We do sealing and bonding jobs in our customers' plants, and we build the equipment we take along. I want a gantry glue dispensing machine that stands on a bench, follows a taught path and lays the same bead all day. We'd build about 60 a year and aim for 6,000 dollars each in parts and labour. Our own people repair them on site with hand tools, so wearing parts should come from catalogues.

The needle has to cover 700 x 450 mm with 100 mm of stroke, at 600 mm/s across the field and 250 mm/s up and down, and come back within 0.1 mm. Glue lines lie 30 to 100 mm above the table. The work and its fixture weigh up to 20 kg, and the head must carry 5 kg of tooling. We use standard 300 ml cartridges: 49 to 50 mm outside, 46 to 47 inside, 212 to 218 long, with an M15 x 1.5 nozzle. The glue needs up to 4 bar, and customers give us 6 bar of air.

It goes in a van and then on whatever bench is free, so keep it within 1400 wide, 950 deep and 950 high with its hoses, but without the mains plug. Four people lift it, so 100 kg at most. It runs from a 230 V socket; plan on 460 W for drives and controls together. The emergency stop has to meet ISO 13850. When it's pressed, or the power fails, the head mustn't drop and the glue mustn't keep coming.

The designer's answer:

**What the brief asks of the axes**

I estimate 12 kg for the head with its 5 kg of tooling, and 26 kg for everything that moves front to back. The hard cases are these masses at 600 mm/s, the overhung head at mid-beam, and a loss of power with the tool raised.

**Numbered decisions**

1. **The table stands still and the gantry moves.** A moving table 450 deep with 450 of travel sweeps 900 mm. That leaves 50 of the permitted 950 for frame and controls, and the motors would also have to push 20 kg of work. So two Y modules stand on four posts, 940 apart, and carry an X beam with the Z slide.

2. **An aluminium table on a welded steel frame.** The table is 1170 x 750 x 8. In steel it would weigh 55 kg, over half the limit; in 6061 it weighs 19 kg. Under it lie 40 x 40 x 2 steel tubes. A 200 N load in the middle of the largest bay, about 500 wide, bends the plate by 0.015 x 200 x 500² / (3.3 x 10⁶) = 0.2 mm. The path is taught with the work in place, so this drops out.

3. **Posts sized by the glue lines.** With posts 130 high the needle travels from 19 to 119 above the table. Work 100 high passes under the raised needle with 19 to spare.

4. **Belts for X and Y.** On X, a 16 mm ball screw of 10 lead would need 3,600 rpm for 600 mm/s, but whirls at about 3,000 over some 900 mm. Y is short enough for screws, but would need two, and with belts it shares X's drive pieces. A 15 mm HTD 3M belt on a 20-tooth pulley moves 60 mm a turn and needs 600 rpm. At 6,400 microsteps a turn, one step is 0.0094 mm.

5. **Open-loop steppers, two of them on Y.** I count on a third of the 1.9 N m holding torque at speed: 0.63 N m / 9.55 mm = 66 N a belt. X gets 66 / 12 = 5.5 m/s², and Y, with two motors, 132 / 26 = 5 m/s² with the head in the middle, before friction. With the head at one end, the nearer motor moves about 17.5 kg, which leaves 66 / 17.5 = 3.8 m/s². One Y motor would give only 66 / 26 = 2.5 m/s² and let the beam rack whenever the head stands at the far side. Servos would give feedback; I left them out with the cost aim in mind, but haven't priced them.

6. **A third bearing for each pulley.** Each strand is drawn to 75 N, above the 66 N running pull, so neither goes slack. That puts 150 N on the pulley. A journal in the pulley's free end runs in a 696 bearing, which takes about 100 N and leaves the motor 50 N.

7. **A closed box behind the X channel.** The head twists the beam by about 5 kg x 9.81 x 0.176 m + 7 kg x 9.81 x 0.103 m = 16 N m. A plain channel has a torsion constant of about 2.1 x 10⁴ mm⁴; over 470 mm to each module, the needle, 260 below the axis, would swing by 1.7 mm. The box raises the constant to 7.2 x 10⁵ and cuts the swing to 0.05 mm. Two miniature rails 55 apart carry the head. The tooling, 162 in front of their ball tracks, and the rest of the head, 89 in front, put (49 N x 162 + 69 N x 89) / 55 / 2 = 128 N on a block rated at 4.61 kN. With the head at one end, 103 N of its weight hangs 145 in front of the nearer Y carriage, whose blocks stand 63 apart. Its front block then carries 103 N x 145 / 63 + 172 N / 2 = 323 N and is rated at 11.4 kN.

8. **A ball screw and a brake for Z.** Slide and tooling weigh about 65 N. The motor's 0.36 N m at speed would lift only 38 N through the belt pulley, but gives about 200 N through a screw of 10 lead. The screw back-drives with 65 N x 10 mm / 2π = 0.10 N m, so a spring-applied 0.5 N m brake holds it. The tooling, 73 in front of the screw that bears its weight, puts 49 N x 73 / 43 = 83 N on each of the Z rail's two blocks, which stand 43 apart.

9. **A needle valve on the slide and the cartridge on the housing.** Pulsing air on the cartridge would leave glue running on from the hose. A valve shuts close to the needle and lets the cartridge stay off the slide. On top of the housing, which ends 599 above the bench, the barrel with its tubes would pass 950, so it hangs at the left side. An O-ring plug seals inside the cartridge's bore, which allows for the 6 mm spread in length.

10. **A stop that also vents the barrel.** The button's two closed contacts work a two-channel safety relay. It takes the mains off the 36 V motor supply, and the 24 V off brake, solenoid and feed valve. The brake grips, the needle valve shuts and the barrel vents. A power failure does the same.

11. **Electrics in a drawer.** Supplies, drivers, controller and relay sit on one tray that slides out at the rear. Only 24 V and 36 V leave the base. Cables and air tubes run through one drag chain beside the left Y module and a second above the beam. The valve's air tubes loop over the housing to follow the slide. A regulator sets 5 bar for the valve, and a second gives the barrel 0 to 4 bar.

**How the pieces are made**

- Module bodies and covers: 6063 extrusions. X alone takes 65 m a year, and its metre-long closed hollow can't be milled. Machining is left to seats, registers, openings and holes.
- Carriages, plates, clamps, and the brackets of belts and pulleys: milled 6061. At 60 machines a year they don't repay casting tools, so their shapes keep to cuts from two sides where possible.
- Frame: sawn box section, welded, drilled afterwards for rivet nuts and powder coated.
- Panels: laser-cut 5052, 2 mm thick; the front panel is folded from 1.5 mm steel. Edges are deburred by hand before coating.
- Journals and idler pins: turned 303 stainless, ground where bearings sit.
- Barrel, cup, cap, plug and nose: turned 6061.
- Flags, bearing retainer, chain tray and chain brackets: laser-cut sheet.
- Bought: rails, screw, belts, pulleys, idlers, motors, drivers, supplies, controller with pendant, relay, valves, regulators and chains.

**Assembly and service**

1. Weld the frame; fit floor and feet.
2. Fill the tray on the bench and slide it in; fit and wire the panels.
3. Fit the air box, table, posts and shelves.
4. Build the modules on the bench, and tension the belts before the end plates hide their draw screws. The Y and Z covers go on once the module is screwed down.
5. Set the left Y module as datum and clock the right one parallel. The beam's left foot is dowelled and the right one slotted, so spacing errors don't strain the guides.
6. Fit the Y chain, the Z unit and the X chain, then valve, barrel, cables and tubes.
7. Set the homes, and test earthing and stop.

For a Y belt change, the carriage is unscrewed from the belt clamp and rolls aside. The valve comes off forward with its fittings, and a ledge brings it back to its height.

**Check against the brief**

| Target | Verdict |
|---|---|
| Field 700 x 450, stroke 100 | Travels met. Missed at the far left with the hose in its normal place: see below |
| 600 and 250 mm/s | To be tested; the thrusts above suffice |
| Return within 0.1 mm | To be tested |
| Same bead all day | Not shown: the air pressure is regulated, the glue's temperature isn't; the bead is to be measured over a shift |
| Glue lines at 30 to 100 | Met: 19 to 119 |
| Tooling 5 kg | Met by calculation: Z thrust 200 N against 65 N, at rest up to about 160 N on the rail blocks of X and Z and 320 N on those of Y, rated at 4.61 and 11.4 kN, and 0.05 mm of swing from the beam's twist |
| Work 20 kg | Met by calculation: 0.2 mm of sag |
| Cartridges | Met over the whole range of sizes: bore 51 for 50 outside, O-ring squeezed 18 to 30 %, room for 218 in length |
| Glue 4 bar from 6 bar air | Met by the regulators' ranges |
| 1400 x 950 x 950 | Met without the guard: about 1255 x 840 x 840 |
| Travel in a van | Open: without power only Z is braked; a transport lock for X and Y isn't in the model yet and must be added |
| 100 kg | Estimated at 81 to 91 kg without the guard; to be weighed |
| 230 V, 460 W | Met as supply output: 350 + 108 = 458 W; the draw at the socket is higher and to be measured |
| Stop to ISO 13850, no drop, no glue | To be tested; the stop circuit's performance level, at least PL c, is still to be worked out |
| Repair on site, wearing parts from catalogues | Met for rails, belts, bearings and idlers; the ball screw's ends are machined to order, and a worn pulley is changed together with its pressed-in journal. Question to the buyer: will finished spares of these two do? |
| 60 a year | Served by extrusions, laser-cut sheet and two-sided milling |
| 6,000 dollars | Not costed, which must be done before release; steppers, belts, extrusions and unmachined frame serve it |

**Weak spots**

- The steppers have no encoders, so a lost step shows only at the next homing. This stays open: the program must home and compare between workpieces, or the motors need encoders.
- Frame and table aren't faced. The modules are shimmed to the table, and needle height is taught on the work.

**The open gantry and the trapped glue hose**

The model that follows has neither of these changes yet. Both hold up its release: the first for safety, the second for the field.

- The moving gantry has no guard. It needs an interlocked one that keeps to the brief's size, weight and cost, and an enabling switch for slow teaching inside it.
- In about the last 45 mm at the left, with the slide down, the glue hose lies against the Y module. The valve's elbow must be turned upright and the hose led past the air elbow above it; whether that clears the module over the whole stroke is to be tested.

design.py (build123d, millimetres) builds the pieces and their assembly, and ends with product, the parts list, where each made piece names the folder of its shop programs. Its other words: bodies: what moves as one, the first standing still; joins: how the copies of a body hold; joints: a tree, each at 0 in the pose drawn; holds_by: the pair that keeps a setting, or hand, or load; loose: taken away before the rest moves; loops: pins that close a linkage; couples: gears, screws, belts and cables; cables: drawn only; order: each copy with the way it comes from, and how far; show: about six seconds of the product at work; carries: the load of its use; yearly: how many are made in a year; spec: the ratings, loads, sizes and flows of such a product; drives: what moves each axis; tools: tool points with their payload. Part 1 of 5:

FILE: design.py
"""Benchtop gantry glue dispenser with a fixed table: X 700, Y 450, Z 100."""

import math
from functools import cache

from build123d import *


UP, DOWN, RIGHT, LEFT, BACK, FRONT = (0, 0, 1), (0, 0, -1), (1, 0, 0), (-1, 0, 0), (0, 1, 0), (0, -1, 0)
SIDES = (-1, 1)
CUT = Mode.SUBTRACT

# ISO metric screws: pitch, clearance hole, counterbore and its depth, socket head, hexagon key
PITCH = {3: 0.5, 4: 0.7, 5: 0.8, 6: 1, 8: 1.25, 12: 1.75}
TAP_DRILL = {3: 2.5, 4: 3.3, 5: 4.2, 6: 5, 8: 6.8, 12: 10.2}
CLEAR = {3: 3.4, 4: 4.5, 5: 5.5, 6: 6.6, 8: 9, 12: 13.5}
COUNTERBORE = {3: 6, 4: 8, 5: 9.5, 6: 11, 8: 14}
SINK = {3: 3.5, 4: 4.5, 5: 5.5, 6: 6.5, 8: 8.5}
CAP_HEAD = {3: 5.5, 4: 7, 5: 8.5, 6: 10, 8: 13}
KEY = {3: 2.5, 4: 3, 5: 4, 6: 5, 8: 6}
CLINCH_HOLE, STANDOFF_HOLE, STUD_HOLE = {3: 4.2, 4: 5.4, 5: 6.4}, {3: 4.2, 4: 7.1}, 4
RIVET_NUT = {4: dict(hole=6.1, head=8.1, neck=5.5, long=10.5), 6: dict(hole=9, head=11, neck=7.5, long=14.5)}  # countersunk
DOWEL, TIGHT, LEAD_IN = 4, 0.02, 0.5
DOWEL_SLOT_L, DOWEL_SLOT_W = DOWEL + 2, DOWEL + 0.04  # the width, held within 0.02, is a slip fit on an ISO 2338 m6 pin

# Base
BASE_W, BASE_Z, TABLE_D, TABLE_T, TABLE_Z = 1170, 37, 750, 8, 162
THIN, THICK = 1.5, 2  # the base's two sheet gauges
DECK_Z, FLOOR_Z, INNER_X = TABLE_Z - TABLE_T, BASE_Z + THIN, BASE_W / 2 - THICK
NOSE = [(-23, DECK_Z), (-71, 116), (-71, 93), (-58, 81), (-58, BASE_Z)]  # the front panel's folds, y and z
BUTTON_X = {"start": 324, "pause": 382, "reset": 498}
STOP_X, ROCKER_X, SOCKET_X, SWITCH_Z = 440, 463, -491, 59
SOCKET_PITCH = 25  # DE-9 jack screws
LUG_Y, LUG_W, LUG_L, LUG_T = -8, 30, 26, 10
LUG_SCREWS = [(-193, LUG_Y), (193, LUG_Y)]
LUG_AT = LUG_SCREWS + [(s * STOP_X, LUG_Y) for s in SIDES]  # the outer two prop the front panel, one of them behind the stop button
TUBE, TUBE_WALL, TUBE_R = 40, 2, 4  # welded frame
FRAME_Y, CROSS_X = (30, TABLE_D - THICK - TUBE / 2), (-465, 0, 500)
CROSS_L, CROSS_SCREW_Y = FRAME_Y[1] - FRAME_Y[0] - TUBE, (365, 620)
LEG_X = (TUBE / 2 - INNER_X, 0, INNER_X - TUBE / 2)
LEG_AT = [(x, y) for y in FRAME_Y for x in LEG_X]
PAD_T = 12
LEG_Z = FLOOR_Z + THICK + PAD_T
LEG_H, LEG_SCREW_Z = DECK_Z - TUBE - LEG_Z, (64, 98)
FOOT_D, FOOT_H, FOOT_STEM = 52, 25, 40
TABLE_SCREWS = [(x, y) for y in FRAME_Y for x in LEG_X[::2]] + [(x, y) for x in CROSS_X for y in CROSS_SCREW_Y]
FLOOR_FRONT, FLOOR_LIP, LIP_Y = -53, 24, (58, 700)
LIP_SCREWS, SKIRT_SCREWS = [(y, FLOOR_Z + 15) for y in (80, 400, 660)], [(x, -43) for x in (-540, -180, 180, 540)]
CABLE_HOLES, GROMMET_HOLE = [(-422, 680), (545, 680)], 35
INLET_AT, FAN_AT = (-215, 80), (-100, 77)  # on the rear panel, x and z

# Electrical tray: a drawer that comes out at the rear
TRAY_X, TRAY_Y, TRAY_LIP, STANDOFF_H = (-390, -30), (90, 710), 14, 10
TRAY_Z = FLOOR_Z + STANDOFF_H
TRAY_TOP = TRAY_Z + THIN
TRAY_KEYS, TRAY_SCREWS = [[(x, y) for x in (TRAY_X[0] + 18, TRAY_X[1] - 18)] for y in (TRAY_Y[0] + 10, TRAY_Y[1] - 10)]
RUNNER_Y, RUNNER_L, RUNNER_H, RUNNER_LEDGE, RUNNER_GUIDE, RUNNER_PLAY = 456, 560, 14, 12, 6, 0.5
RUNNER_SEAT, RUNNER_HOLES = STANDOFF_H - THICK, [(RUNNER_LEDGE / 2, y) for y in (-230, 0, 230)]
RUNNER_SCREWS = [(edge - s * x, RUNNER_Y + y) for s, edge in zip(SIDES, TRAY_X) for x, y in RUNNER_HOLES]
DRIVER_AT, DRIVER_HOLES = [(-325, y) for y in (585, 455, 315, 185)], [(0, -56), (0, 56)]  # Y left, Y right, Z, X
CONTROLLER_AT, CONTROLLER_HOLES = (-175, 155), [(x, y) for x in (-80, 80) for y in (-35, 35)]
MOTOR_SUPPLY = dict(at=(-105, 535), long=215, wide=115, holes=[(x, y) for x in (-75, 75) for y in (-25, 25)], m=4, deep=4, ways=9)
LOGIC_SUPPLY = dict(at=(-95, 322), long=129, wide=97, holes=[(x, y) for x in (-52.5, 52.5) for y in (-38.5, 38.5)], m=3, deep=2, ways=7)
SUPPLY_H, SUPPLY_STEP, SUPPLY_PITCH, SUPPLY_WASHER = 30, 17, 9.5, {3: 1, 4: 1.2}
RELAY_AT, FILTER_AT, EAR_HOLES = (-215, 470), (-215, 585), [(-30, 0), (30, 0)]
RELAY_L, RELAY_PITCH = 66, {-1: 3.81, 1: 7.62}
RELAY_WAYS = {-1: ("24 V", "0 V", "coils in", "coils out", "stop 1", "stop 2", "stop 3", "stop 4", "reset 1", "reset 2"), 1: ("L in", "N in", "L out", "N out")}  # front and rear
STRIP_AT, STRIP_HOLES = (-240, 385), [(-20, 0), (20, 0)]
BOARD_AT, BOARD_W, BOARD_D, BOARD_T = (-215, 295), 100, 70, 1.6
BOARD_HOLES = [(x, y) for x in (-45, 45) for y in (-30, 30)]
BOARD_Z = TRAY_Z + STANDOFF_H
BOARD_PLUGS = {"y left sensor": (-33, 27), "y right sensor": (-21, 27), "x sensor": (-9, 27), "z sensor": (3, 27), "fan": (16, 27), "relay": (31, 27),
               "feed valve": (42, 14), "brake": (42, 0), "solenoid": (42, -14), "supply": (-31, -27), "controller": (18, -27)}

# Earthing: a bar on the frame, with a wire to each stud
EARTH_BAR_Y, EARTH_BAR_STUDS, EARTH_BAR_T = 635, [(-50, 0), (50, 0)], 3
EARTH_WAYS = {name: 10 * k - 35 for k, name in enumerate(("front", "right", "table", "left", "tray", "beam", "rear", "inlet"))}
TRAY_STUD, REAR_STUD, SIDE_STUD, FRONT_STUD_X, TABLE_EARTH_AT = (-255, 628), (-270, 90), (630, 100), 250, (-400, 530)
LOCK_WASHER_T, TAG_T = 0.5, 0.8

# Posts and shelves
GANTRY_X, Y_SPAN = 30, 940
MODULE_X = [GANTRY_X + s * Y_SPAN / 2 for s in SIDES]
FIXTURE_HOLES = [(GANTRY_X + s * x, y) for s in SIDES for x in (320, 360) for y in (190, 290)] + [(GANTRY_X + x, y) for x in (-100, 0, 100) for y in (25, 65, 450)]
FIXTURE_NUTS = [(x, y) for x, y in FIXTURE_HOLES if y > FRAME_Y[0] + TUBE / 2]  # blind nuts shut these against spills; the frame's front tube shuts the others
POST, POST_H, POST_Y, POST_PITCH, POST_THREAD = 80, 130, (200, 530), 40, 24  # 80 x 80 profile with 8 mm slots
POST_CORES = [(a * POST_PITCH / 2, b * POST_PITCH / 2) for a in SIDES for b in SIDES]
POST_SLOT = [(4.1, 0), (4.1, 4.3), (10, 4.3), (10, 7), (4.5, 12.5)]  # half width and depth
POST_ARM = [(37, 7.5), (31.5, 7.5), (25.5, 13.5), (13.5, 13.5)]  # the middle void
POST_CORNER = (32.5, 37.5)  # the corner voids
PLATE_W, PLATE_D, PLATE_T = 120, 96, 14
PLATE_SCREWS = [(x, y) for x in (-50, 50) for y in (-35, 35)]
SHELF_L, SHELF_T, SHELF_Y = 534, 12, 110
SHELF_Z = TABLE_Z + PLATE_T + POST_H

# All three modules: x across, y along, z up from the channel's back
MODULE_W, MODULE_FLOOR, MODULE_WALL, END_T = 100, 8, 5.5, 8
RAIL_W, RAIL_Z = 15, 7.5  # the rails lie in milled seats
HEAVY = dict(high=15, waist=11, pitch=60, m=4, hole=4.5, head=7.5, sink=5.3, top=28, gap=4.3, wide=34, long=61.4, steel=39.4, holes=(26, 26), deep=5)  # size 15 rail
LIGHT = dict(high=10, waist=12.6, pitch=40, m=3, hole=3.5, head=6, sink=4.5, top=16, gap=4, wide=32, long=42.1, steel=26.7, holes=(25, 20), deep=4)  # miniature 15 rail
MOTOR, MOTOR_PITCH, MOTOR_PILOT, MOTOR_FLANGE, SHAFT, SHAFT_L, SHAFT_FLAT = 56.4, 47.14, 38.1, 5, 8, 21, 3.5  # NEMA 23
BELT_MOTOR_L, Z_MOTOR_L, BRAKE_D, BRAKE_L = 76, 56, 46, 25
MOTOR_HOLES = [(a * MOTOR_PITCH / 2, b * MOTOR_PITCH / 2) for a in SIDES for b in SIDES]
BELT_PITCH, BELT_W, BELT_Z, BELT_BACK, BELT_LAND, BELT_TOOTH, TEETH = 3, 15, 22, 0.8, 0.4, 1.15, 20  # HTD 3M
PITCH_R = TEETH * BELT_PITCH / math.tau
PULLEY_SCREW_Z, PULLEY_TOP, JOURNAL_IN, JOURNAL_D, JOURNAL_COLLAR = 8.5, BELT_Z + BELT_W / 2 + 2, 10, 9, 1
STEADY_Z = PULLEY_TOP + JOURNAL_COLLAR
STEADY_W, STEADY_Y, STEADY_FOOT, STEADY_TOP, STEADY_SINK, STEADY_SCREWS = 22, (-11, 31), 13, 39, 8, [(-5.5, 25), (5.5, 25)]  # the bracket of the pulley's outer bearing
IDLER_Y, IDLER_FLANGE, IDLER_L, PIN_D, PIN_L, CLIP_T = 50, 22, 18, 5, 27, 0.7
IDLER_BEARING, THRUST_BEARING, TAIL_BEARING = (5, 13, 4), (8, 22, 7), (6, 15, 5)  # 695, 708 A, 696
JOURNAL_SEAT = TAIL_BEARING[0] + TIGHT / 4  # k5
FORK_W, FORK_H, FORK_LEG, FORK_TAIL, FORK_TAIL_H = 24, 28, 4, -30, 19
FORK_SLOTS = [(-7, -24), (7, -24)]
ANCHOR_Y, ANCHOR_T, ANCHOR_H, ANCHOR_HOLES = 11.5, 13, 27.5, [(-7, 0), (7, 0)]
CLAMP_L, CLAMP_T, CLAMP_Z, CLAMP_TOP, GROOVE_DEPTH, BELT_SQUEEZE = 36, 12, BELT_Z - BELT_W / 2, 37, 1.3, 0.1
BRACKET_T, BRACKET_Z, BRACKET_LIP = 10, (10.5, 31), 3
CLAMP_X = BELT_LAND - PITCH_R
CLAMP_SCREWS, HANGER_SCREWS = [[(-2.5, -y), (-2.5, y)] for y in (13.5, 6)]
CLAMP_SINK, Y_FLAG_SCREWS, Y_FLAG_L = 6.5, [(3, 19), (13, 19)], 50
SENSOR_HOLES, SENSOR_BASE, SENSOR_W, SENSOR_L, WIRE_HOLE, FLAG_T, FLAG_X = [(0, -9.5), (0, 9.5)], 4, 12, 26, 13, 1, 38
FLAG_SCREWS = [(31, 33.5), (31, 40.5)]
# Buffers, 70 Shore A. From 600 mm/s with the payload, the head's 2.2 J press an X buffer in by 5 of the 7 that are free (180 N/mm), and the gantry's 4.8 J
# two Y buffers by 6 of 10 (130 N/mm). The screw's peak thrust presses a Z buffer in by 2 of 4 (200 N/mm).
X_BUFFER, Y_BUFFER, Z_BUFFER = dict(d=20, high=15, m=6, stud=10), dict(d=20, high=20, m=6, stud=10), dict(d=15, high=8, m=4, stud=6)
OVERRUN, Z_OVERRUN = 3, 2  # from the end of the travel to the buffer
COVER_W, COVER_T, COVER_SCREW_X = 76, 3, 20
CHEEK_IN, CHEEK_OUT, FLANGE_OUT, FLANGE_T, FLANGE_SCREW_X = 39, 43.5, 53, 10, 46.5

# Y modules
Y_LENGTH, Y_WALL_H, Y_HEIGHT, Y_TOP_W, Y_SKIRT_Z = 622, 42, 61, 114, 49
Y_SECTION = [(50, 0), (50, 28.5), (49.3, 29.2), (49.3, 30.8), (50, 31.5), (50, Y_WALL_H), (38.5, Y_WALL_H), (38.5, 33.5), (43, 33.5), (45.5, 31), (45.5, 14.5), (43, 12), (38.5, 12), (38.5, MODULE_FLOOR)]
Y_COVER_SECTION = [(55.5, Y_HEIGHT), (57, 59.5), (57, Y_SKIRT_Z), (54, Y_SKIRT_Z), (54, 53), (49.5, 53), (49.5, 56.5), (47.5, 58.5)]
Y_END_SCREWS, Y_COVER_SCREWS = [(x, z) for x in (-42.5, 42.5) for z in (7.5, 37.5)], [(-53, 56.5), (53, 56.5)]
Y_RAIL_X, Y_RAIL_L, Y_BELT_X, Y_MOTOR_Y = 20, 606, -10, 590
Y_FIXING, Y_FIXING_SINK = [(x, y) for x in (-33, 33) for y in (30, 230, 430)], 3.5
Y_SENSOR_AT, Y_WIRE_AT = (-30.5, 592), (-30.5, 553)
Y_CARRIAGE_L, Y_CARRIAGE_W, Y_CARRIAGE_TOP, Y_BLOCKS, Y_CLAMP_Y = 126, 74, 48, (-31.5, 31.5), 9
Y_BUFFER_AT = (Y_RAIL_X, 42)
WING_IN, WING_OUT, WING_TOP, WING_SCREW_X, WING_SCREW_Y, WING_DOWEL_Y = 58, 68, 63, 63, (27, 57), 42
Y_TRAVEL, Y_POSE = 450, 512
Y_RANGE = [(Y_LENGTH + s * Y_TRAVEL) / 2 - Y_POSE for s in SIDES]
MODULE_Y, MODULE_Z = SHELF_Y + END_T, SHELF_Z + SHELF_T
CARRIAGE_Y, BEAM_FOOT_Z = MODULE_Y + Y_POSE, MODULE_Z + WING_TOP

# X beam
BEAM_FOOT_T, BEAM_FOOT_IN, BEAM_FOOT_OUT, BEAM_FOOT_TONGUE = 10, 320, 80, 55
X_LENGTH, X_DEPTH, X_RIB, BEAM_Y = 1084, 46, 6, 618
X_BOX, X_BOX_WALL, X_WINDOW = 32, 3, ((-36, 36), (978, 1064))  # a closed box behind the channel takes the twist of the head; the motor stands in a window
BEAM_Z = BEAM_FOOT_Z + BEAM_FOOT_T + MODULE_W / 2
X_SECTION = [(50, -X_BOX), (50, X_DEPTH), (44.5, X_DEPTH), (44.5, MODULE_FLOOR)]
X_VOID = [(46, X_BOX_WALL - X_BOX), (46, -X_RIB), (32, -X_RIB), (30, 0)]
BEAM_SCREW_X, BEAM_SCREW_Z = (175, 345, 515), 1  # from the beam's middle
X_RAIL_X, X_RAIL_L, X_MOTOR_Y = 27.5, 870, 1028
X_CARRIAGE_L, X_CARRIAGE_TOP, X_CHEEK_L, X_BLOCKS, X_CLAMP_Y = 150, 44, 76, (-53, 53), -94
X_TONGUE_W, X_STOP_W, X_STOP_T, X_STOP_SCREWS = 20, 28, 20, [(-7.5, 0), (7.5, 0)]
X_TRAVEL, HEAD_X = 700, -88
X_POSE = X_LENGTH / 2 + GANTRY_X - HEAD_X
X_RANGE = [GANTRY_X + s * X_TRAVEL / 2 - HEAD_X for s in SIDES]
X_STOPS = [(-s * X_RAIL_X, X_LENGTH / 2 + s * ((X_TRAVEL + X_CARRIAGE_L + X_STOP_T) / 2 + X_BUFFER["high"] + OVERRUN)) for s in SIDES]
X_SENSOR_AT, X_WIRE_AT, X_EARTH_AT, X_BUFFER_Z = (FLAG_X, 992), (21, 992), (-11, 988), 33.5
HEAD_SCREW_Y = 25
HEAD_Y = BEAM_Y - X_DEPTH - 1 - FLANGE_T

# Z slide
Z_LENGTH, Z_DEPTH, HEAD_Z, Z_TRAVEL = 289, 76, 302, 100
Z_SECTION = [(50, 0), (50, Z_DEPTH), (44.5, Z_DEPTH), (44.5, MODULE_FLOOR)]
Z_FIXING = [(a * HEAD_SCREW_Y, BEAM_Z - HEAD_Z + b * FLANGE_SCREW_X) for a in SIDES for b in SIDES]
Z_DOWELS = [(s * 14, BEAM_Z - HEAD_Z + s * FLANGE_SCREW_X) for s in SIDES]
Z_RAIL_Y, Z_RAIL_L, Z_BLOCKS = 100, 196, (128, 171)
SCREW_Z, SCREW_D, SCREW_LEAD = 46, 12, 10
NUT_Y, NUT_D, NUT_FLOAT, NUT_FLANGE_T, NUT_HOUSING_L = 117, 24, 0.25, 8, 23
NUT_HOLES = [(a * 11.3, SCREW_Z + b * 11.3) for a in SIDES for b in SIDES]  # on a circle of 32
SADDLE_TOP, YOKE_Z, YOKE_T, YOKE_L = 30, 63, 6, 94
YOKE_SCREWS = [(x, y) for x in (-24, 24) for y in (NUT_Y + 5, NUT_Y + 16)]
SUPPORT_Y, SUPPORT_T, SUPPORT_W, SUPPORT_SCREW_X, RETAINER_SCREW_X = 150, 16, 57, 24, 17
THRUST_PROUD, TAIL_FLOAT, LOCK_NUT_H = 0.1, 1, 6.5  # the retainer clamps the thrust pair; the tail bearing slides in its seat
COUPLING_Y, COUPLING_L, COUPLING_SCREWS = 173.5, 25, (5, 20)
Z_MOTOR_Y, MOTOR_PLATE_T, MOTOR_PLATE_SCREW_X = 207, 8, 14
Z_SENSOR_AT, Z_WIRE_AT, Z_WIRE_SLOT = (FLAG_X, 168), (-35, 250), (24, 12)
Z_LOWER_BUFFERS, Z_UPPER_BUFFERS = [(-27, 26.5), (27, 26.5)], [(-21, 53)]
SOLENOID_AT, SOLENOID_HOLES, SOLENOID_T = (0, 222), [(-10, -8), (8, 8)], 15

# Dispensing head, in the Z slide's coordinates
TOOL_W, TOOL_H, TOOL_T, TOOL_SCREW_Y = 106, 212, 8, (130, 165, 200)
TOOL_Z = Z_DEPTH + 1 + FLANGE_T
VALVE_D, VALVE_OUT, TIP_Y = 18, 24, -21
NEEDLE_L, VALVE_FOOT, GLUE_PORT, AIR_PORT, VALVE_TOP, VALVE_LIFT = 25, 43, 125, 182, 201, 3  # from the needle's tip
GLUE_FLAT, AIR_FLAT, GLUE_TILT = 7.3, 8, 10
BIGHT_Z = MODULE_Z + Y_HEIGHT + 8
HOLDER_T, HOLDER_H, HOLDER_GAP, HOLDER_SCREW_X, HOLDER_SLOT, LEDGE_BORE = 6, 37, 1, 12.5, 12, 12
UPPER_HOLDER = dict(wide=36, plate=(145, 215), ring=(145, 154), screws=185)
LOWER_HOLDER = dict(wide=32, plate=(16, 91), ring=(72, 91), screws=47)
LEDGE = (LOWER_HOLDER["plate"][0], TIP_Y + VALVE_FOOT)
G18, G18_PITCH = 9.73, 0.907  # G1/8
BARREL_D, BARREL_BORE, BARREL_L, BARREL_THREAD, BARREL_PITCH = 56, 51, 204, 14, 1.5
CAP_D, CAP_H, CAP_TOP, CAP_GROOVES, RELIEF_D = 60, 33, 5, (6, 13, 20), BARREL_D + 0.4
PLUG_D, PLUG_L, PLUG_STEM, PLUG_TOP, PLUG_THREAD, PLUG_CLIP = 45.5, 16, 12, 8, 7, dict(groove=10, d=20, t=1.2)
GASKET_CORD, GASKET_ROOT, GASKET_GROOVE, GASKET_Z = 4, 40.4, 5.4, -10  # O-ring 40 x 4, squeezed 18 to 30 % in the cartridge's bore
CUP_H, CUP_FLOOR, SPIGOT_D, SPIGOT_BORE = 21, 3, 54, 25
# The standard 300 ml cartridge is 49 to 50 outside, 46 to 47 inside and 212 to 218 long; it reaches down into the cup
CARTRIDGE_D, CARTRIDGE_BORE, CARTRIDGE_L, CARTRIDGE_SINK = 49.5, 46.5, 215, 14
CRADLE, CRADLE_D, CRADLE_T, CRADLE_Y, CRADLE_Z, CRADLE_SCREW, CRADLE_SINK, CRADLE_SET_Z = 64, 74, 19, 253, 41, 30.5, 19.5, 5
NOSE_D, NOSE_L, NOSE_CONE, NOSE_TIP, NOSE_GAP, NOSE_BORE = 23, 47, 27, 13, 5, 6
NOZZLE_D, NOZZLE_PITCH, NOZZLE_THREAD, NOZZLE_DRILL = 15, 1.5, 16, (13.5, 20)  # the cartridge's nozzle, M15 x 1.5
OUTLET_THREAD, OUTLET_DRILL = 8, (8.8, 11)

# Drag chains, 15 x 25 inside
LINK, LINK_H, LINK_W, LINK_BAR, LINK_BEND = 25, 20, 34, 2.5, 42
LOOM_TIE_X, TIE_W, TIE_T, TIE_GROOVE = 9, 2.5, 1, 1.2  # from the middle of an end bracket
LINK_HOLES = [(LINK / 2, -6), (LINK / 2, 6)]
X_CHAIN = dict(start=(-380, 598, BEAM_Z + (MODULE_W + LINK_H) / 2), way=RIGHT, radius=46.5, fixed=19, free=22, carried=1, end=280)
Y_CHAIN = dict(start=(-543, 639, SHELF_Z + LINK_H / 2), way=FRONT, radius=37.5, fixed=13, free=17, carried=3, end=-26)
STRAP_T = 3  # the sheet of the chains' tray and brackets
CHAIN_TRAY_X, CHAIN_TRAY_Y, CHAIN_TRAY_SCREWS = (-122, -15), (135, SHELF_Y + SHELF_L), [(-44, y) for y in (146, 260, 470, 620)]
Y_BRACKET_SCREWS = [(-74, 12), (-74, 34)]
X_BRACKET_X, X_BRACKET_SCREWS = (-11, 29), [(-2, 260), (20, 260)]

# Air box and pendant
AIR_X, AIR_Y, AIR_Z, AIR_TAB = (-667, -BASE_W / 2), (100, 380), (52, TABLE_Z), 28
AIR_SCREWS, AIR_FIXING = [(x, TABLE_Z - 19) for x in (-657, -602)], [(y, z) for y in (130, 350) for z in (70, 110)]
REGULATOR_AT, TRIM_AT, GAUGE_DROP = (-630, 281), (-640, 233), 26
OUTLETS, AIR_INLET, BULKHEAD_L = [(-610, 310), (-599, 335)], (-640, 350), 16
REGULATOR_PORTS, TRIM_PORTS = [(-15, 15, -44), (15, -15, -44), (-15, -15, -44)], [(-5, -5, -40), (5, 0, -40)]  # the inlet first
DRAIN_PORT, DRAIN_HOLE, DRAIN_TAIL = (0, 0, -61), 8, 10  # the filter bowl drains by a tube through the air box's floor
FEED_AT, AIR_TIE_AT = (-648, 172), (-608, 128, TABLE_Z + 7)  # the feed valve hangs under the air box's top by two screws
FEED_FRAME = Pos(*FEED_AT, TABLE_Z - THIN) * Rot(0, 0, 90)
FEED_PORTS, FEED_WIRE_AT = [(-32, y, -SOLENOID_T / 2) for y in (7, -7)], (160, 100)  # the inlet first
PENDANT_AT, PENDANT_T, COIL_AT, COIL_R, COIL_TURNS = (392, 615), 30, (432, 695), 45, 6
TIE_AT = (HEAD_X - 36, 475, 662)

# Emergency stop
EMERGENCY_STOP_D = 22  # threaded body in the hole
EMERGENCY_STOP_COLLAR = 29.5  # collar diameter
EMERGENCY_STOP_COLLAR_H = 10  # collar height
EMERGENCY_STOP_HEAD = 30  # mushroom head diameter
EMERGENCY_STOP_HEAD_H = 13  # head height
EMERGENCY_STOP_RISE = 28  # head's top above the panel
EMERGENCY_STOP_TRAVEL = 5  # travel to the latch
EMERGENCY_STOP_PANEL = 3  # panel thickness that it is drawn for
EMERGENCY_STOP_MAX_PANEL = 5  # thickest panel
EMERGENCY_STOP_NUT = 29  # fixing ring diameter
EMERGENCY_STOP_NUT_H = 6  # fixing ring height
EMERGENCY_STOP_DEEP = 47  # depth behind the panel's front
EMERGENCY_STOP_BLOCK_W = 10  # width of one contact block
EMERGENCY_STOP_BLOCK_L = 38  # length of the contact blocks
EMERGENCY_STOP_BLOCKS = 2  # contact blocks side by side
EMERGENCY_STOP_SCREW = 5.5  # head of a terminal screw, turned from behind

# Push buttons
PANEL_PUSH_BUTTON_BARREL = 19  # barrel thread, major diameter
PANEL_PUSH_BUTTON_HEAD = 22  # head diameter
PANEL_PUSH_BUTTON_HEAD_H = 2  # head height
PANEL_PUSH_BUTTON_BUTTON = 14.5  # button diameter
PANEL_PUSH_BUTTON_RAISE = 0.3  # how far the button stands above the head
PANEL_PUSH_BUTTON_TRAVEL = 2.5  # button travel
PANEL_PUSH_BUTTON_THREAD_L = 16  # threaded length behind the panel's front
PANEL_PUSH_BUTTON_DEPTH = 30  # depth behind the panel's front, without the tabs
PANEL_PUSH_BUTTON_TABS = [[-4.75, 0], [0, 0], [4.75, 0]]  # tabs' places, x and y
PANEL_PUSH_BUTTON_TAB_L = 7  # tab length
PANEL_PUSH_BUTTON_NUT = 22  # nut across flats
PANEL_PUSH_BUTTON_PANEL = 2  # panel thickness for which the nut is drawn
PANEL_PUSH_BUTTON_RING = []  # diameter of the light ring, on lit sizes

# Power switch
LIT_ROCKER_SWITCH_L = 32  # rim length, in front of the panel
LIT_ROCKER_SWITCH_W = 25  # rim width
LIT_ROCKER_SWITCH_RIM = 2.2  # rim thickness
LIT_ROCKER_SWITCH_CUT_L = 30.2  # cut-out length
LIT_ROCKER_SWITCH_CUT_W = 22.2  # cut-out width
LIT_ROCKER_SWITCH_PANEL_MIN = 0.8  # thinnest panel
LIT_ROCKER_SWITCH_PANEL_MAX = 3  # thickest panel
LIT_ROCKER_SWITCH_DEPTH = 17  # body depth behind the panel's front, without the tabs
LIT_ROCKER_SWITCH_TILT = 8  # tilt of the rocker to either side
LIT_ROCKER_SWITCH_TAB_W = 6.3  # width of the push-on tabs
LIT_ROCKER_SWITCH_TAB_L = 9  # length of the tabs
LIT_ROCKER_SWITCH_TABS = [[0, -5.5], [0, 5.5], [10, -5.5], [10, 5.5]]  # tabs' places, x and y

# Mains inlet, IEC 60320 C14
IEC_INLET_W = 31  # overall width
IEC_INLET_H = 36  # overall height
IEC_INLET_CORE = 31  # width of the flange without its screw lugs
IEC_INLET_T = 3  # flange thickness
IEC_INLET_CUT_W = 27.5  # cut-out width
IEC_INLET_CUT_H = 32  # cut-out height
IEC_INLET_CUT_R = 2  # largest corner radius of the cut-out
IEC_INLET_SCREWS = []  # screws from the middle, along x; none if it snaps in
IEC_INLET_SCREW = 3.4  # screw hole, countersunk for M3
IEC_INLET_CLIPS = [-1, 1]  # sides with a snap, -1 and 1; none if it is screwed
IEC_INLET_PANEL = 2  # panel thickness (snap-in: exact, screwed: the most)
IEC_INLET_INLET_Y = 5  # middle of the inlet above the middle of the cut-out
IEC_INLET_FUSE_Y = [-10.2]  # middle of the fuse drawer; none without a fuse
IEC_INLET_BEHIND = 24  # depth of the body behind the panel's outside
IEC_INLET_TAB = 6.3  # tab width, 0.8 thick
IEC_INLET_TAB_L = 8  # tab length

# Fan
FAN_S = 60  # side of the square frame
FAN_T = 25  # depth of the frame
FAN_P = 50  # pitch of the four screw holes
FAN_HOLE = 4.3  # screw hole
FAN_FL = 4  # thickness of each of the two flanges
FAN_BORE = 57  # air duct's inner diameter
FAN_HUB = 31  # rotor hub's diameter
FAN_BLADES = 7  # blades
FAN_ARMS = 3  # struts that hold the motor
FAN_ARM = 3  # depth of the struts
FAN_WIRE = 1.2  # lead's outer diameter


# Features


def on(way, points):
    """Places at the points, each with its z along way."""
    return [Plane(p, z_dir=way).location for p in points]


def on_z(points, z, way=UP):
    return on(way, [(x, y, z) for x, y in points])


def on_y(points, y, way):
    return on(way, [(x, y, z) for x, z in points])


def on_x(points, x, way):
    return on(way, [(x, y, z) for y, z in points])


def about(centres, pattern):
    return [(x + a, y + b) for x, y in centres for a, b in pattern]


def both(half):
    """A symmetric outline from its right half."""
    return [*half, *[(-x, y) for x, y in half[::-1]]]


def block(xs, ys, zs, mode=Mode.ADD):
    with Locations((min(xs), min(ys), min(zs))):
        Box(*(abs(b - a) for a, b in (xs, ys, zs)), align=Align.MIN, mode=mode)


def span(width, middle=0):
    return middle - width / 2, middle + width / 2


def rod(d, z0, z1, mode=Mode.ADD):
    with Locations((0, 0, (z0 + z1) / 2)):
        Cylinder(d / 2, abs(z1 - z0), mode=mode)


def outline(points, plane=Plane.XY, radius=0):
    with BuildSketch(plane) as sketch:
        turn = sum(a[0] * b[1] - b[0] * a[1] for a, b in zip(points, [*points[1:], points[0]]))
        Polygon(*(points if turn > 0 else points[::-1]), align=None)
        if radius:
            fillet(sketch.vertices(), radius)
    return sketch.sketch


def rounded(xs, ys, radius, z=0):
    return outline([(xs[0], ys[0]), (xs[1], ys[0]), (xs[1], ys[1]), (xs[0], ys[1])], Plane.XY.offset(z), radius)


def profile(points, y0, y1, mode=Mode.ADD):
    """A section in x and z, drawn out along y."""
    extrude(outline(points, Plane.XZ.offset(-y0)), y1 - y0, dir=BACK, mode=mode)


def turned(points, mode=Mode.ADD):
    """A section in diameter and z, revolved."""
    revolve(outline([(d / 2, z) for d, z in points], Plane.XZ), Axis.Z, mode=mode)


def hexagon(flats, z0, z1, mode=Mode.ADD):
    with BuildSketch(Plane.XY.offset(z0)) as sketch:
        RegularPolygon(flats / 2, 6, major_radius=False)
    extrude(sketch.sketch, z1 - z0, mode=mode)


def slots(points, length, width, plane, depth, angle=90):
    with BuildSketch(plane) as sketch:
        with Locations(*points):
            SlotOverall(length, width, rotation=angle)
    extrude(sketch.sketch, -depth, mode=CUT)


def drill(places, d, depth):
    with Locations(*places):
        rod(d, -depth, 0, CUT)


def tap(places, m, depth):
    """Blind tapped holes, drilled three pitches deeper."""
    drill(places, m, depth)
    drill(places, TAP_DRILL[m], depth + 3 * PITCH[m])


def counterbore(places, m, depth, sink=None):
    with Locations(*places):
        CounterBoreHole(CLEAR[m] / 2, COUNTERBORE[m] / 2, sink or SINK[m], depth)


def seat(places, d, depth):
    """Bores with a lead-in."""
    drill(places, d, depth)
    with Locations(*places):
        Cone(d / 2, d / 2 + LEAD_IN, LEAD_IN, align=(Align.CENTER, Align.CENTER, Align.MAX), mode=CUT)


def dowel_seats(dowels, t):
    """A reamed hole for the first dowel, which locates, and a slot in line with it for the second, which only stops the piece from turning."""
    (x0, y0), (x1, y1) = dowels
    drill(on_z([(x0, y0)], t), DOWEL, t)
    slots([(x1, y1)], DOWEL_SLOT_L, DOWEL_SLOT_W, Plane.XY.offset(t), t, math.degrees(math.atan2(y1 - y0, x1 - x0)))


def rivet_holes(places, m):
    with Locations(*places):
        CounterSinkHole(RIVET_NUT[m]["hole"] / 2, RIVET_NUT[m]["head"] / 2, TUBE_WALL, 90)


def folded(points, t, plane):
    """The section of a sheet that lies left of the points, bent at an inside radius of one thickness."""
    path = [Vector(p) for p in points]
    normals = [Vector(UP).cross(b - a).normalized() for a, b in zip(path, path[1:])]
    pairs = list(zip([normals[0], *normals], [*normals, normals[-1]]))
    inner = [p + (a + b) * (t / (1 + a.dot(b))) for p, (a, b) in zip(path, pairs)]
    with BuildSketch(plane) as sketch:
        Polygon(*path, *inner[::-1], align=None)
        for p, q, (a, b) in list(zip(path, inner, pairs))[1:-1]:
            for corner, radius in zip((p, q) if a.cross(b).Z > 0 else (q, p), (2 * t, t)):
                fillet(sketch.vertices().sort_by_distance(corner)[0], radius)
    return sketch.sketch


# Base


def box_section(plane):
    with BuildSketch(plane) as section:
        RectangleRounded(TUBE, TUBE, TUBE_R)
        RectangleRounded(TUBE - 2 * TUBE_WALL, TUBE - 2 * TUBE_WALL, TUBE_R - TUBE_WALL, mode=CUT)
    return section.sketch


def make_long_tube():
    with BuildPart() as tube:
        extrude(box_section(Plane.YZ), INNER_X, both=True)
        rivet_holes(on_z([(x, 0) for x in LEG_X[::2]], TUBE / 2), 6)
    return tube.part


def make_cross_tube():
    with BuildPart() as tube:
        extrude(box_section(Plane.XZ), CROSS_L / 2, both=True)
        rivet_holes(on_z([(0, y - sum(FRAME_Y) / 2) for y in CROSS_SCREW_Y], TUBE / 2), 6)
    return tube.part


def make_leg():
    with BuildPart() as leg:
        extrude(box_section(Plane.XY), LEG_H)
        holes = [(0, z - LEG_Z) for z in LEG_SCREW_Z]
        rivet_holes(on_x(holes, TUBE / 2, RIGHT) + on_y(holes, TUBE / 2, BACK), 4)
    return leg.part


def make_leg_pad():
    with BuildPart() as pad:
        block(span(TUBE), span(TUBE), (0, PAD_T))
        rod(12, 0, PAD_T, CUT)
    return pad.part


def make_panel_lug():
    root = FRAME_Y[0] - TUBE / 2 - LUG_Y
    with BuildPart() as lug:
        block(span(LUG_W), (root - LUG_L, root), (-LUG_T, 0))
        rod(4, -LUG_T, 0, CUT)
    return lug.part


def make_floor():
    notch = INNER_X - 3 * THICK
    with BuildPart() as floor:
        block(span(2 * INNER_X), (FLOOR_FRONT, LIP_Y[0] - 3), (0, THICK))
        block(span(2 * INNER_X), (LIP_Y[1] + 3, TABLE_D - THICK), (0, THICK))
        block(span(2 * notch), (LIP_Y[0] - 3, LIP_Y[1] + 3), (0, THICK))
        pan = [(-INNER_X, FLOOR_LIP), (-INNER_X, 0), (INNER_X, 0), (INNER_X, FLOOR_LIP)]
        extrude(folded(pan, THICK, Plane.XZ.offset(-LIP_Y[0])), LIP_Y[1] - LIP_Y[0], dir=BACK)
        drill(on_z(LEG_AT, THICK), CLEAR[12], THICK)
        drill(on_z(SKIRT_SCREWS, THICK), CLINCH_HOLE[4], THICK)
        drill(on_z(TRAY_KEYS + TRAY_SCREWS, THICK), STANDOFF_HOLE[4], THICK)
        drill(on_z(RUNNER_SCREWS, THICK), CLEAR[4], THICK)
        drill(on_x([(y, z - FLOOR_Z) for y, z in LIP_SCREWS], INNER_X, RIGHT), CLINCH_HOLE[4], BASE_W)
    return floor.part


def on_slope(x):
    """A place on the middle line of the control strip."""
    (y0, z0), (y1, z1) = NOSE[:2]
    return Plane((x, (y0 + y1) / 2, (z0 + z1) / 2), RIGHT, (0, z1 - z0, y0 - y1)).location


def on_skirt(x):
    return Plane((x, NOSE[-1][0], SWITCH_Z), RIGHT, FRONT).location


def make_front_panel():
    with BuildPart() as panel:
        extrude(folded([(8, DECK_Z), *NOSE, (-33, BASE_Z)], THIN, Plane.YZ), INNER_X, both=True)
        drill([on_slope(x) for x in BUTTON_X.values()], 19.2, THIN)
        drill([on_slope(STOP_X)], 22.3, THIN)
        with Locations(on_skirt(ROCKER_X)):
            Box(LIT_ROCKER_SWITCH_CUT_L, LIT_ROCKER_SWITCH_CUT_W, 2 * THIN, mode=CUT)
        extrude(outline(both([(8.5, -5), (10.3, 5)]), Plane(on_skirt(SOCKET_X)), 2.5), -THIN, mode=CUT)  # DE-9
        drill([on_skirt(x) for x in span(SOCKET_PITCH, SOCKET_X)], 3.2, THIN)
        drill(on_z(LUG_SCREWS, DECK_Z) + on_z(SKIRT_SCREWS, BASE_Z, DOWN), 5, THIN)
    return panel.part


def side_panel(vented):
    with BuildPart() as panel:
        extrude(outline([(TABLE_D, BASE_Z), (TABLE_D, DECK_Z), *NOSE], Plane.YZ, 2), THICK)
        drill(on_x([(y, z) for y in FRAME_Y for z in LEG_SCREW_Z] + LIP_SCREWS, THICK, RIGHT), 5, THICK)
        drill(on_x([SIDE_STUD], THICK, RIGHT), STUD_HOLE, THICK)
        if vented:  # cooling air comes in here
            slots([(180 + 12 * k, 100) for k in range(14)], 50, 5, Plane.YZ.offset(THICK), THICK)
        else:
            drill(on_x(AIR_FIXING, THICK, RIGHT), CLINCH_HOLE[4], THICK)
            drill(on_x([FEED_WIRE_AT], THICK, RIGHT), WIRE_HOLE, THICK)
    return panel.part


def make_left_panel():
    return side_panel(False)


def make_right_panel():
    return side_panel(True)


FAN_SCREWS = about([FAN_AT], [(a * FAN_P / 2, b * FAN_P / 2) for a in SIDES for b in SIDES])


def make_rear_panel():
    with BuildPart() as panel:
        block(span(2 * INNER_X), (0, THICK), (BASE_Z, DECK_Z))
        drill(on_y([(x, z) for x in LEG_X for z in LEG_SCREW_Z], THICK, BACK), 5, THICK)
        drill(on_y(FAN_SCREWS, THICK, BACK), CLEAR[4], THICK)
        drill(on_y([REAR_STUD], THICK, BACK), STUD_HOLE, THICK)
        block(span(IEC_INLET_CUT_W, INLET_AT[0]), (0, THICK), span(IEC_INLET_CUT_H, INLET_AT[1]), CUT)
        for x, length in ((3.5, 56), (10.5, 52), (17.5, 44), (24.5, 26)):  # fan grille
            slots(about([FAN_AT], [(-x, 0), (x, 0)]), length, 4.5, Plane.XZ, THICK)
    return panel.part


def make_table():
    with BuildPart() as table:
        extrude(rounded(span(BASE_W), (0, TABLE_D), 2), TABLE_T)
        with Locations(*on_z(TABLE_SCREWS, TABLE_T)):
            CounterSinkHole(CLEAR[6] / 2, 6.72, TABLE_T, 90)  # ISO 10642 M6
        drill(on_z(FIXTURE_HOLES, TABLE_T), 5, TABLE_T)
        drill(on_z(FIXTURE_NUTS, TABLE_T), CLINCH_HOLE[5], TABLE_T)
        drill(on_z(about([(x, y) for x in MODULE_X for y in POST_Y], PLATE_SCREWS), TABLE_T), 6, TABLE_T)
        drill(on_z([TABLE_EARTH_AT], TABLE_T), 4, TABLE_T)
        drill(on_z(CABLE_HOLES, TABLE_T), GROMMET_HOLE, TABLE_T)
    return table.part


TRAY_M4 = about(DRIVER_AT, DRIVER_HOLES) + about([CONTROLLER_AT], CONTROLLER_HOLES) + about([RELAY_AT, FILTER_AT], EAR_HOLES)


def supply_screws(supply):
    """Its holes in the tray: it stands with its terminals to the front."""
    return about([supply["at"]], [(y, -x) for x, y in supply["holes"]])


def make_electrical_tray():
    (left, right), (front, rear) = TRAY_X, TRAY_Y
    with BuildPart() as tray:
        extrude(folded([(left, TRAY_LIP), (left, 0), (right, 0), (right, TRAY_LIP)], THIN, Plane.XZ.offset(-front)), rear - front, dir=BACK)
        for key in TRAY_KEYS:  # open slots with a lead-in
            extrude(outline(about([key], both([(5, -10), (2.1, -5), (2.1, 4)]))), THIN, mode=CUT)
        drill(on_z(TRAY_SCREWS + supply_screws(MOTOR_SUPPLY), THIN), CLEAR[4], THIN)
        drill(on_z(supply_screws(LOGIC_SUPPLY), THIN), CLEAR[3], THIN)
        drill(on_z(about([BOARD_AT], BOARD_HOLES), THIN), STANDOFF_HOLE[3], THIN)
        drill(on_z(TRAY_M4, THIN), CLINCH_HOLE[4], THIN)
        drill(on_z(about([STRIP_AT], STRIP_HOLES), THIN), CLINCH_HOLE[3], THIN)
        drill(on_z([TRAY_STUD], THIN), STUD_HOLE, THIN)
    return tray.part


def make_tray_runner():  # the tray's edge, at x = 0, slides on its ledge and along its guide
    end = RUNNER_L / 2
    guide = [(-RUNNER_GUIDE, end), (-RUNNER_GUIDE / 2, end), (-RUNNER_PLAY, end - 15)]
    with BuildPart() as runner:
        block((-RUNNER_GUIDE, RUNNER_LEDGE), (-end, end), (0, RUNNER_SEAT))
        extrude(outline(guide + [(x, -y) for x, y in guide[::-1]]), RUNNER_H)
        drill(on_z(RUNNER_HOLES, RUNNER_SEAT), 4, RUNNER_SEAT)
    return runner.part


def make_interface_board():
    with BuildPart() as board:
        block(span(BOARD_W), span(BOARD_D), (0, BOARD_T))
        drill(on_z(BOARD_HOLES, BOARD_T), 3.2, BOARD_T)
    return board.part


def make_air_box():
    (outer, inner), (low, top) = AIR_X, AIR_Z
    front, rear, edge = AIR_Y[0] + THIN, AIR_Y[1] - THIN, outer + THICK
    with BuildPart() as box:
        channel = [(edge, low), (inner, low), (inner, top), (edge, top)]
        extrude(folded(channel, THIN, Plane.XZ.offset(-front - 4)), rear - front - 8, dir=BACK)
        tabs = [(rear, top - AIR_TAB), (rear, top), (front, top), (front, top - AIR_TAB)]
        extrude(folded(tabs, THIN, Plane.YZ.offset(edge + THIN)), inner - edge - 8, dir=RIGHT)
        drill(on_y(AIR_SCREWS, front, FRONT), CLINCH_HOLE[4], rear - front)
        drill(on_x(AIR_FIXING, inner, RIGHT), CLEAR[4], THIN)
        drill(on_x([FEED_WIRE_AT], inner, RIGHT), WIRE_HOLE + 6, THIN)  # clears the side panel's grommet
        drill(on_z([REGULATOR_AT], top), 30.5, THIN)
        drill(on_z([REGULATOR_AT], low, DOWN), DRAIN_HOLE, THIN)
        drill(on_z([TRIM_AT], top), 14.5, THIN)
        drill(on_z([*OUTLETS, AIR_INLET], top), 12.5, THIN)
        drill([FEED_FRAME * place for place in on_z(SOLENOID_HOLES, THIN)], CLEAR[3], THIN)
    return box.part


def make_air_box_cover():
    (outer, inner), (front, rear), (low, top) = AIR_X, AIR_Y, AIR_Z
    with BuildPart() as cover:
        extrude(folded([(inner - 0.5, rear), (outer, rear), (outer, front), (inner - 0.5, front)], THIN, Plane.XY.offset(low)), top - low, dir=UP)
        drill(on_y(AIR_SCREWS, front, FRONT), CLEAR[4], rear - front)
        drill(on_x([(y, top - GAUGE_DROP) for _, y in (REGULATOR_AT, TRIM_AT)], outer, LEFT), 42, THIN)  # windows for the gauges
    return cover.part


# Posts and shelves


def post_section():
    """The outline and the voids of the slotted profile."""
    def around(points):
        return [p for k in range(4) for p in [((x, y), (-y, x), (-x, -y), (y, -x))[k] for x, y in points]]
    half, (near, far) = POST / 2, POST_CORNER
    slot = [(-w, d) for w, d in POST_SLOT] + POST_SLOT[::-1]
    side = [(half, 1.5 - half), *[(half - d, y + w) for y in span(POST_PITCH) for w, d in slot], (half, half - 1.5)]
    corners = around([(near, near), (far, near), (far, far), (near, far)])
    return around(side), [around(POST_ARM + [(y, x) for x, y in POST_ARM[-2::-1]]), *[corners[k:k + 4] for k in range(0, 16, 4)]]


def make_post():
    edge, voids = post_section()
    with BuildPart() as post:
        extrude(outline(edge), POST_H)
        for void in voids:
            extrude(outline(void), POST_H, mode=CUT)
        tap(on_z(POST_CORES, POST_H) + on_z(POST_CORES, 0, DOWN), 8, POST_THREAD)
    return post.part


def make_post_plate():
    with BuildPart() as plate:
        extrude(rounded(span(PLATE_W), span(PLATE_D), 3), PLATE_T)
        counterbore(on_z(PLATE_SCREWS, PLATE_T), 6, PLATE_T, 6)
        counterbore(on_z(POST_CORES, 0, DOWN), 8, PLATE_T)
    return plate.part


def make_shelf():
    with BuildPart() as shelf:
        extrude(rounded(span(MODULE_W), (SHELF_Y, SHELF_Y + SHELF_L), 2), SHELF_T)
        counterbore(on_z(about([(0, y) for y in POST_Y], POST_CORES), SHELF_T), 8, SHELF_T)
        drill(on_z(about([(0, MODULE_Y)], Y_FIXING), SHELF_T), 5, SHELF_T)
        drill(on_z(CHAIN_TRAY_SCREWS, SHELF_T), 4, SHELF_T)
    return shelf.part


# Features and pieces that the modules share


def rail_holes(kind, length):
    count = int((length - 12) // kind["pitch"]) + 1
    return [(0, (k - (count - 1) / 2) * kind["pitch"]) for k in range(count)]


def block_holes(kind):
    return [(x, y) for x in span(kind["holes"][0]) for y in span(kind["holes"][1])]


def rail_seat(kind, x, y, length):
    extrude(rounded(span(RAIL_W + 0.2, x), span(length + 12, y), 5.5, RAIL_Z), MODULE_FLOOR - RAIL_Z, mode=CUT)
    drill(on_z(about([(x, y)], rail_holes(kind, length)), RAIL_Z), kind["m"], RAIL_Z)


def floor_holes(points, d):
    drill(on_z(points, MODULE_FLOOR), d, MODULE_FLOOR + X_RIB)


def belt_drive_holes(x, motor_y):
    seat(on_z([(x, motor_y)], 0, DOWN), MOTOR_PILOT + 0.1, MODULE_FLOOR)
    floor_holes(about([(x, motor_y)], MOTOR_HOLES), 5)
    floor_holes(about([(x, ANCHOR_Y)], ANCHOR_HOLES) + about([(x, IDLER_Y)], FORK_SLOTS) + about([(x, motor_y)], STEADY_SCREWS), 4)

def make_anchor_block():  # takes the belt's draw screw
    top = MODULE_FLOOR + ANCHOR_H
    with BuildPart() as anchor:
        block(span(FORK_W), span(ANCHOR_T), (MODULE_FLOOR, top))
        counterbore(on_z(ANCHOR_HOLES, top), 4, ANCHOR_H)
        drill(on_y([(0, BELT_Z)], ANCHOR_T / 2, BACK), CLEAR[4], ANCHOR_T)
    return anchor.part


def make_idler_fork():
    low, top, tail = MODULE_FLOOR, MODULE_FLOOR + FORK_H, MODULE_FLOOR + FORK_TAIL_H
    with BuildPart() as fork:
        with BuildSketch(Plane.YZ) as side:
            Polygon((FORK_TAIL, low), (7, low), (7, low + FORK_LEG), (-13.5, low + FORK_LEG), (-13.5, top - FORK_LEG), (7, top - FORK_LEG), (7, top),
                    (-16, top), (-16, tail), (FORK_TAIL, tail), align=None)
            fillet(side.vertices().filter_by_position(Axis.X, -13.6, -13.4), 3.2)
            fillet(side.vertices().sort_by_distance((-16, tail))[0], 3.2)
        extrude(amount=FORK_W / 2, both=True)
        seat(on_z([(0, 0)], top), PIN_D, FORK_H)
        slots(FORK_SLOTS, 7.5, CLEAR[4], Plane.XY.offset(top), FORK_H)
        drill(on_y([(0, BELT_Z)], FORK_TAIL, FRONT), 4, -FORK_TAIL)
    return fork.part


def make_pulley_journal():  # pressed into the pulley's free end
    shank, low, top = SHAFT + 1.5 * TIGHT, PULLEY_TOP - JOURNAL_IN, STEADY_Z + TAIL_BEARING[2] + LEAD_IN
    with BuildPart() as journal:
        turned([(0, low), (shank - 2 * LEAD_IN, low), (shank, low + LEAD_IN), (shank, PULLEY_TOP), (JOURNAL_D, PULLEY_TOP), (JOURNAL_D, STEADY_Z),
                (JOURNAL_SEAT, STEADY_Z), (JOURNAL_SEAT, top - LEAD_IN), (JOURNAL_SEAT - 2 * LEAD_IN, top), (0, top)])
    return journal.part


def make_pulley_bracket():  # reaches over the pulley from behind; the bearing's outer ring floats in its bore, under a lip
    front, rear = STEADY_Y
    with BuildPart() as bracket:
        block(span(STEADY_W), (STEADY_FOOT, rear), (MODULE_FLOOR, STEADY_TOP))
        block(span(STEADY_W), (front, rear), (STEADY_Z, STEADY_TOP))
        seat(on_z([(0, 0)], STEADY_Z, DOWN), TAIL_BEARING[1], TAIL_BEARING[2] + TAIL_FLOAT / 2)
        rod(11, STEADY_Z, STEADY_TOP, CUT)
        counterbore(on_z(STEADY_SCREWS, STEADY_TOP), 4, STEADY_TOP - MODULE_FLOOR, STEADY_SINK)
    return bracket.part


def make_idler_pin():  # grooves for DIN 6799 clips
    d, groove, end = PIN_D - 0.01, IDLER_L / 2, PIN_L / 2
    half = [(d, groove), (4, groove), (4, groove + CLIP_T + 0.05), (d, groove + CLIP_T + 0.05), (d, end - LEAD_IN), (d - 2 * LEAD_IN, end), (0, end)]
    with BuildPart() as pin:
        turned(half + [(d, -z) for d, z in half[::-1]])
    return pin.part


def make_belt_bracket():  # a trough, open at the top, for the belt's ends and the clamp
    back, lip, (low, top) = CLAMP_X - BRACKET_T, CLAMP_X + CLAMP_T + 0.05, BRACKET_Z
    with BuildPart() as bracket:
        block((back, lip + BRACKET_LIP), span(CLAMP_L), (low, top))
        block((BELT_SQUEEZE - PITCH_R - BELT_BACK, lip), span(CLAMP_L), (CLAMP_Z, top), CUT)
        drill(on_z(CLAMP_SCREWS, CLAMP_Z), 3, CLAMP_Z - low)
        tap(on_x(Y_FLAG_SCREWS, back, LEFT), 3, 6)
    return bracket.part


def make_belt_clamp():  # hangs from the carriage; six teeth hold each end of the belt
    with BuildPart() as clamp:
        block((CLAMP_X, CLAMP_X + CLAMP_T), span(CLAMP_L + 1), (CLAMP_Z, CLAMP_TOP))
        grooves = [((k + 0.5) * BELT_PITCH - CLAMP_L / 2, BELT_Z - 2) for k in range(CLAMP_L // BELT_PITCH)]
        slots(grooves, 22, 2.2, Plane.YZ.offset(CLAMP_X), -GROOVE_DEPTH)
        counterbore(on_z(CLAMP_SCREWS, CLAMP_TOP), 3, CLAMP_TOP - CLAMP_Z, CLAMP_SINK)
        tap(on_z(HANGER_SCREWS, CLAMP_TOP), 4, 11)
    return clamp.part


def make_y_flag():
    z = Y_FLAG_SCREWS[0][1]
    with BuildPart() as flag:
        extrude(outline([(-2, z - 4), (Y_FLAG_L, z - 4), (Y_FLAG_L, z + 4), (-2, z + 4)], Plane.YZ, 1), -FLAG_T)
        drill(on_x(Y_FLAG_SCREWS, 0, RIGHT), CLEAR[3], FLAG_T)
    return flag.part


def make_home_flag():
    blade = FLAG_X + FLAG_T / 2
    with BuildPart() as flag:
        extrude(folded([(26, 0), (blade, 0), (blade, 32)], FLAG_T, Plane.XY.offset(15)), 29, dir=UP)
        block((20, 40), (0, 16), (15, 30), CUT)
        drill(on_y(FLAG_SCREWS, FLAG_T, BACK), CLEAR[3], FLAG_T)
    return flag.part


def cheeks(root, depth, y0, y1):
    """The two webs that pass beside a cover, and their flanges."""
    low, top = depth + 1, depth + 1 + FLANGE_T
    for s in SIDES:
        profile([(s * x, z) for x, z in [(CHEEK_IN, root), (CHEEK_OUT, root), (CHEEK_OUT, low), (FLANGE_OUT, low), (FLANGE_OUT, top), (CHEEK_IN, top)]], y0, y1)


def end_screws(depth):
    return [(s * x, z) for s in SIDES for x, z in ((40, MODULE_FLOOR / 2), ((MODULE_W - MODULE_WALL) / 2, depth - 8))]


def end_plate(depth, back=0):
    with BuildPart() as plate:
        extrude(outline(both([(MODULE_W / 2, -back), (MODULE_W / 2, depth)]), Plane.XZ, 1), END_T)
        drill(on_y(end_screws(depth), 0, BACK), CLEAR[3], END_T)
        tap(on_z([(s * COVER_SCREW_X, -END_T / 2) for s in SIDES], depth), 3, 8)
    return plate.part


COVER_SECTION = both([(COVER_W / 2, 0), (COVER_W / 2, 1.5), (COVER_W / 2 - 4, COVER_T)])


def cover_screws(length):
    return [(s * COVER_SCREW_X, y) for s in SIDES for y in (-END_T / 2, length + END_T / 2)]


def strip_cover(length):
    with BuildPart() as cover:
        profile(COVER_SECTION, -END_T, length + END_T)
        drill(on_z(cover_screws(length), COVER_T), 3.6, COVER_T)  # coarse clearance: cover and body are sawn
    return cover.part


# Y modules


def make_y_body():
    with BuildPart() as body:
        profile(both(Y_SECTION), 0, Y_LENGTH)
        rail_seat(HEAVY, Y_RAIL_X, Y_LENGTH / 2, Y_RAIL_L)
        belt_drive_holes(Y_BELT_X, Y_MOTOR_Y)
        counterbore(on_z(Y_FIXING, MODULE_FLOOR), 5, MODULE_FLOOR, Y_FIXING_SINK)
        floor_holes(about([Y_SENSOR_AT], SENSOR_HOLES), 3)
        floor_holes([Y_WIRE_AT], WIRE_HOLE)
        tap(on_y(Y_END_SCREWS, 0, FRONT) + on_y(Y_END_SCREWS, Y_LENGTH, BACK), 4, 11)
    return body.part


def make_y_cover():
    with BuildPart() as cover:
        profile(both(Y_COVER_SECTION), 0, Y_LENGTH)
        tap(on_y(Y_COVER_SCREWS, 0, FRONT) + on_y(Y_COVER_SCREWS, Y_LENGTH, BACK), 3, 9)
    return cover.part


def make_y_end_plate():
    with BuildPart() as plate:
        extrude(outline(both([(MODULE_W / 2, 0), (MODULE_W / 2, 36), (Y_TOP_W / 2, Y_SKIRT_Z), (Y_TOP_W / 2, Y_HEIGHT)]), Plane.XZ, 1.5), END_T)
        counterbore(on_y(Y_END_SCREWS, -END_T, FRONT), 4, END_T)
        drill(on_y(Y_COVER_SCREWS, -END_T, FRONT), CLEAR[3], END_T)
    return plate.part


Y_BLOCK_SCREWS = about([(Y_RAIL_X, y) for y in Y_BLOCKS], block_holes(HEAVY))
WING_SCREWS = [(s * WING_SCREW_X, y) for s in SIDES for y in WING_SCREW_Y]
WING_DOWELS = [(s * WING_SCREW_X, WING_DOWEL_Y) for s in SIDES]


def make_y_carriage():
    low, side, end = RAIL_Z + HEAVY["top"], Y_CARRIAGE_W / 2, Y_CARRIAGE_L / 2
    with BuildPart() as carriage:
        profile(both([(side, low), (side, Y_WALL_H + 1), (WING_OUT, Y_WALL_H + 1), (WING_OUT, WING_TOP), (WING_IN, WING_TOP), (WING_IN, Y_CARRIAGE_TOP)]), -end, end)
        block((-side, 3), (-end, end), (low, CLAMP_TOP), CUT)  # passes over the idler fork
        extrude(rounded((-MODULE_W / 2, 3), (Y_CLAMP_Y + CLAMP_L / 2 + 1, Y_CARRIAGE_L), 3.5, low), STEADY_TOP + 1 - low, mode=CUT)  # and over the pulley bracket
        counterbore(on_z(Y_BLOCK_SCREWS, Y_CARRIAGE_TOP), 4, Y_CARRIAGE_TOP - low)
        drill(on_z(about([(Y_BELT_X, Y_CLAMP_Y)], HANGER_SCREWS), Y_CARRIAGE_TOP), CLEAR[4], Y_CARRIAGE_TOP - low)
        tap(on_z(WING_SCREWS, WING_TOP), 5, 12)
        drill(on_z(WING_DOWELS, WING_TOP), DOWEL - TIGHT, WING_TOP)
        tap(on_y([Y_BUFFER_AT], -end, FRONT) + on_y([Y_BUFFER_AT], end, BACK), Y_BUFFER["m"], Y_BUFFER["stud"] + 2)
    return carriage.part


def chain_holes(chain, moving):
    """The two fixing holes of a chain's end, x and y."""
    frame = Plane(chain["start"], chain["way"], UP)
    return [tuple(frame.from_local_coords((chain["end"] * moving + x, y)))[:2] for x, y in LINK_HOLES]
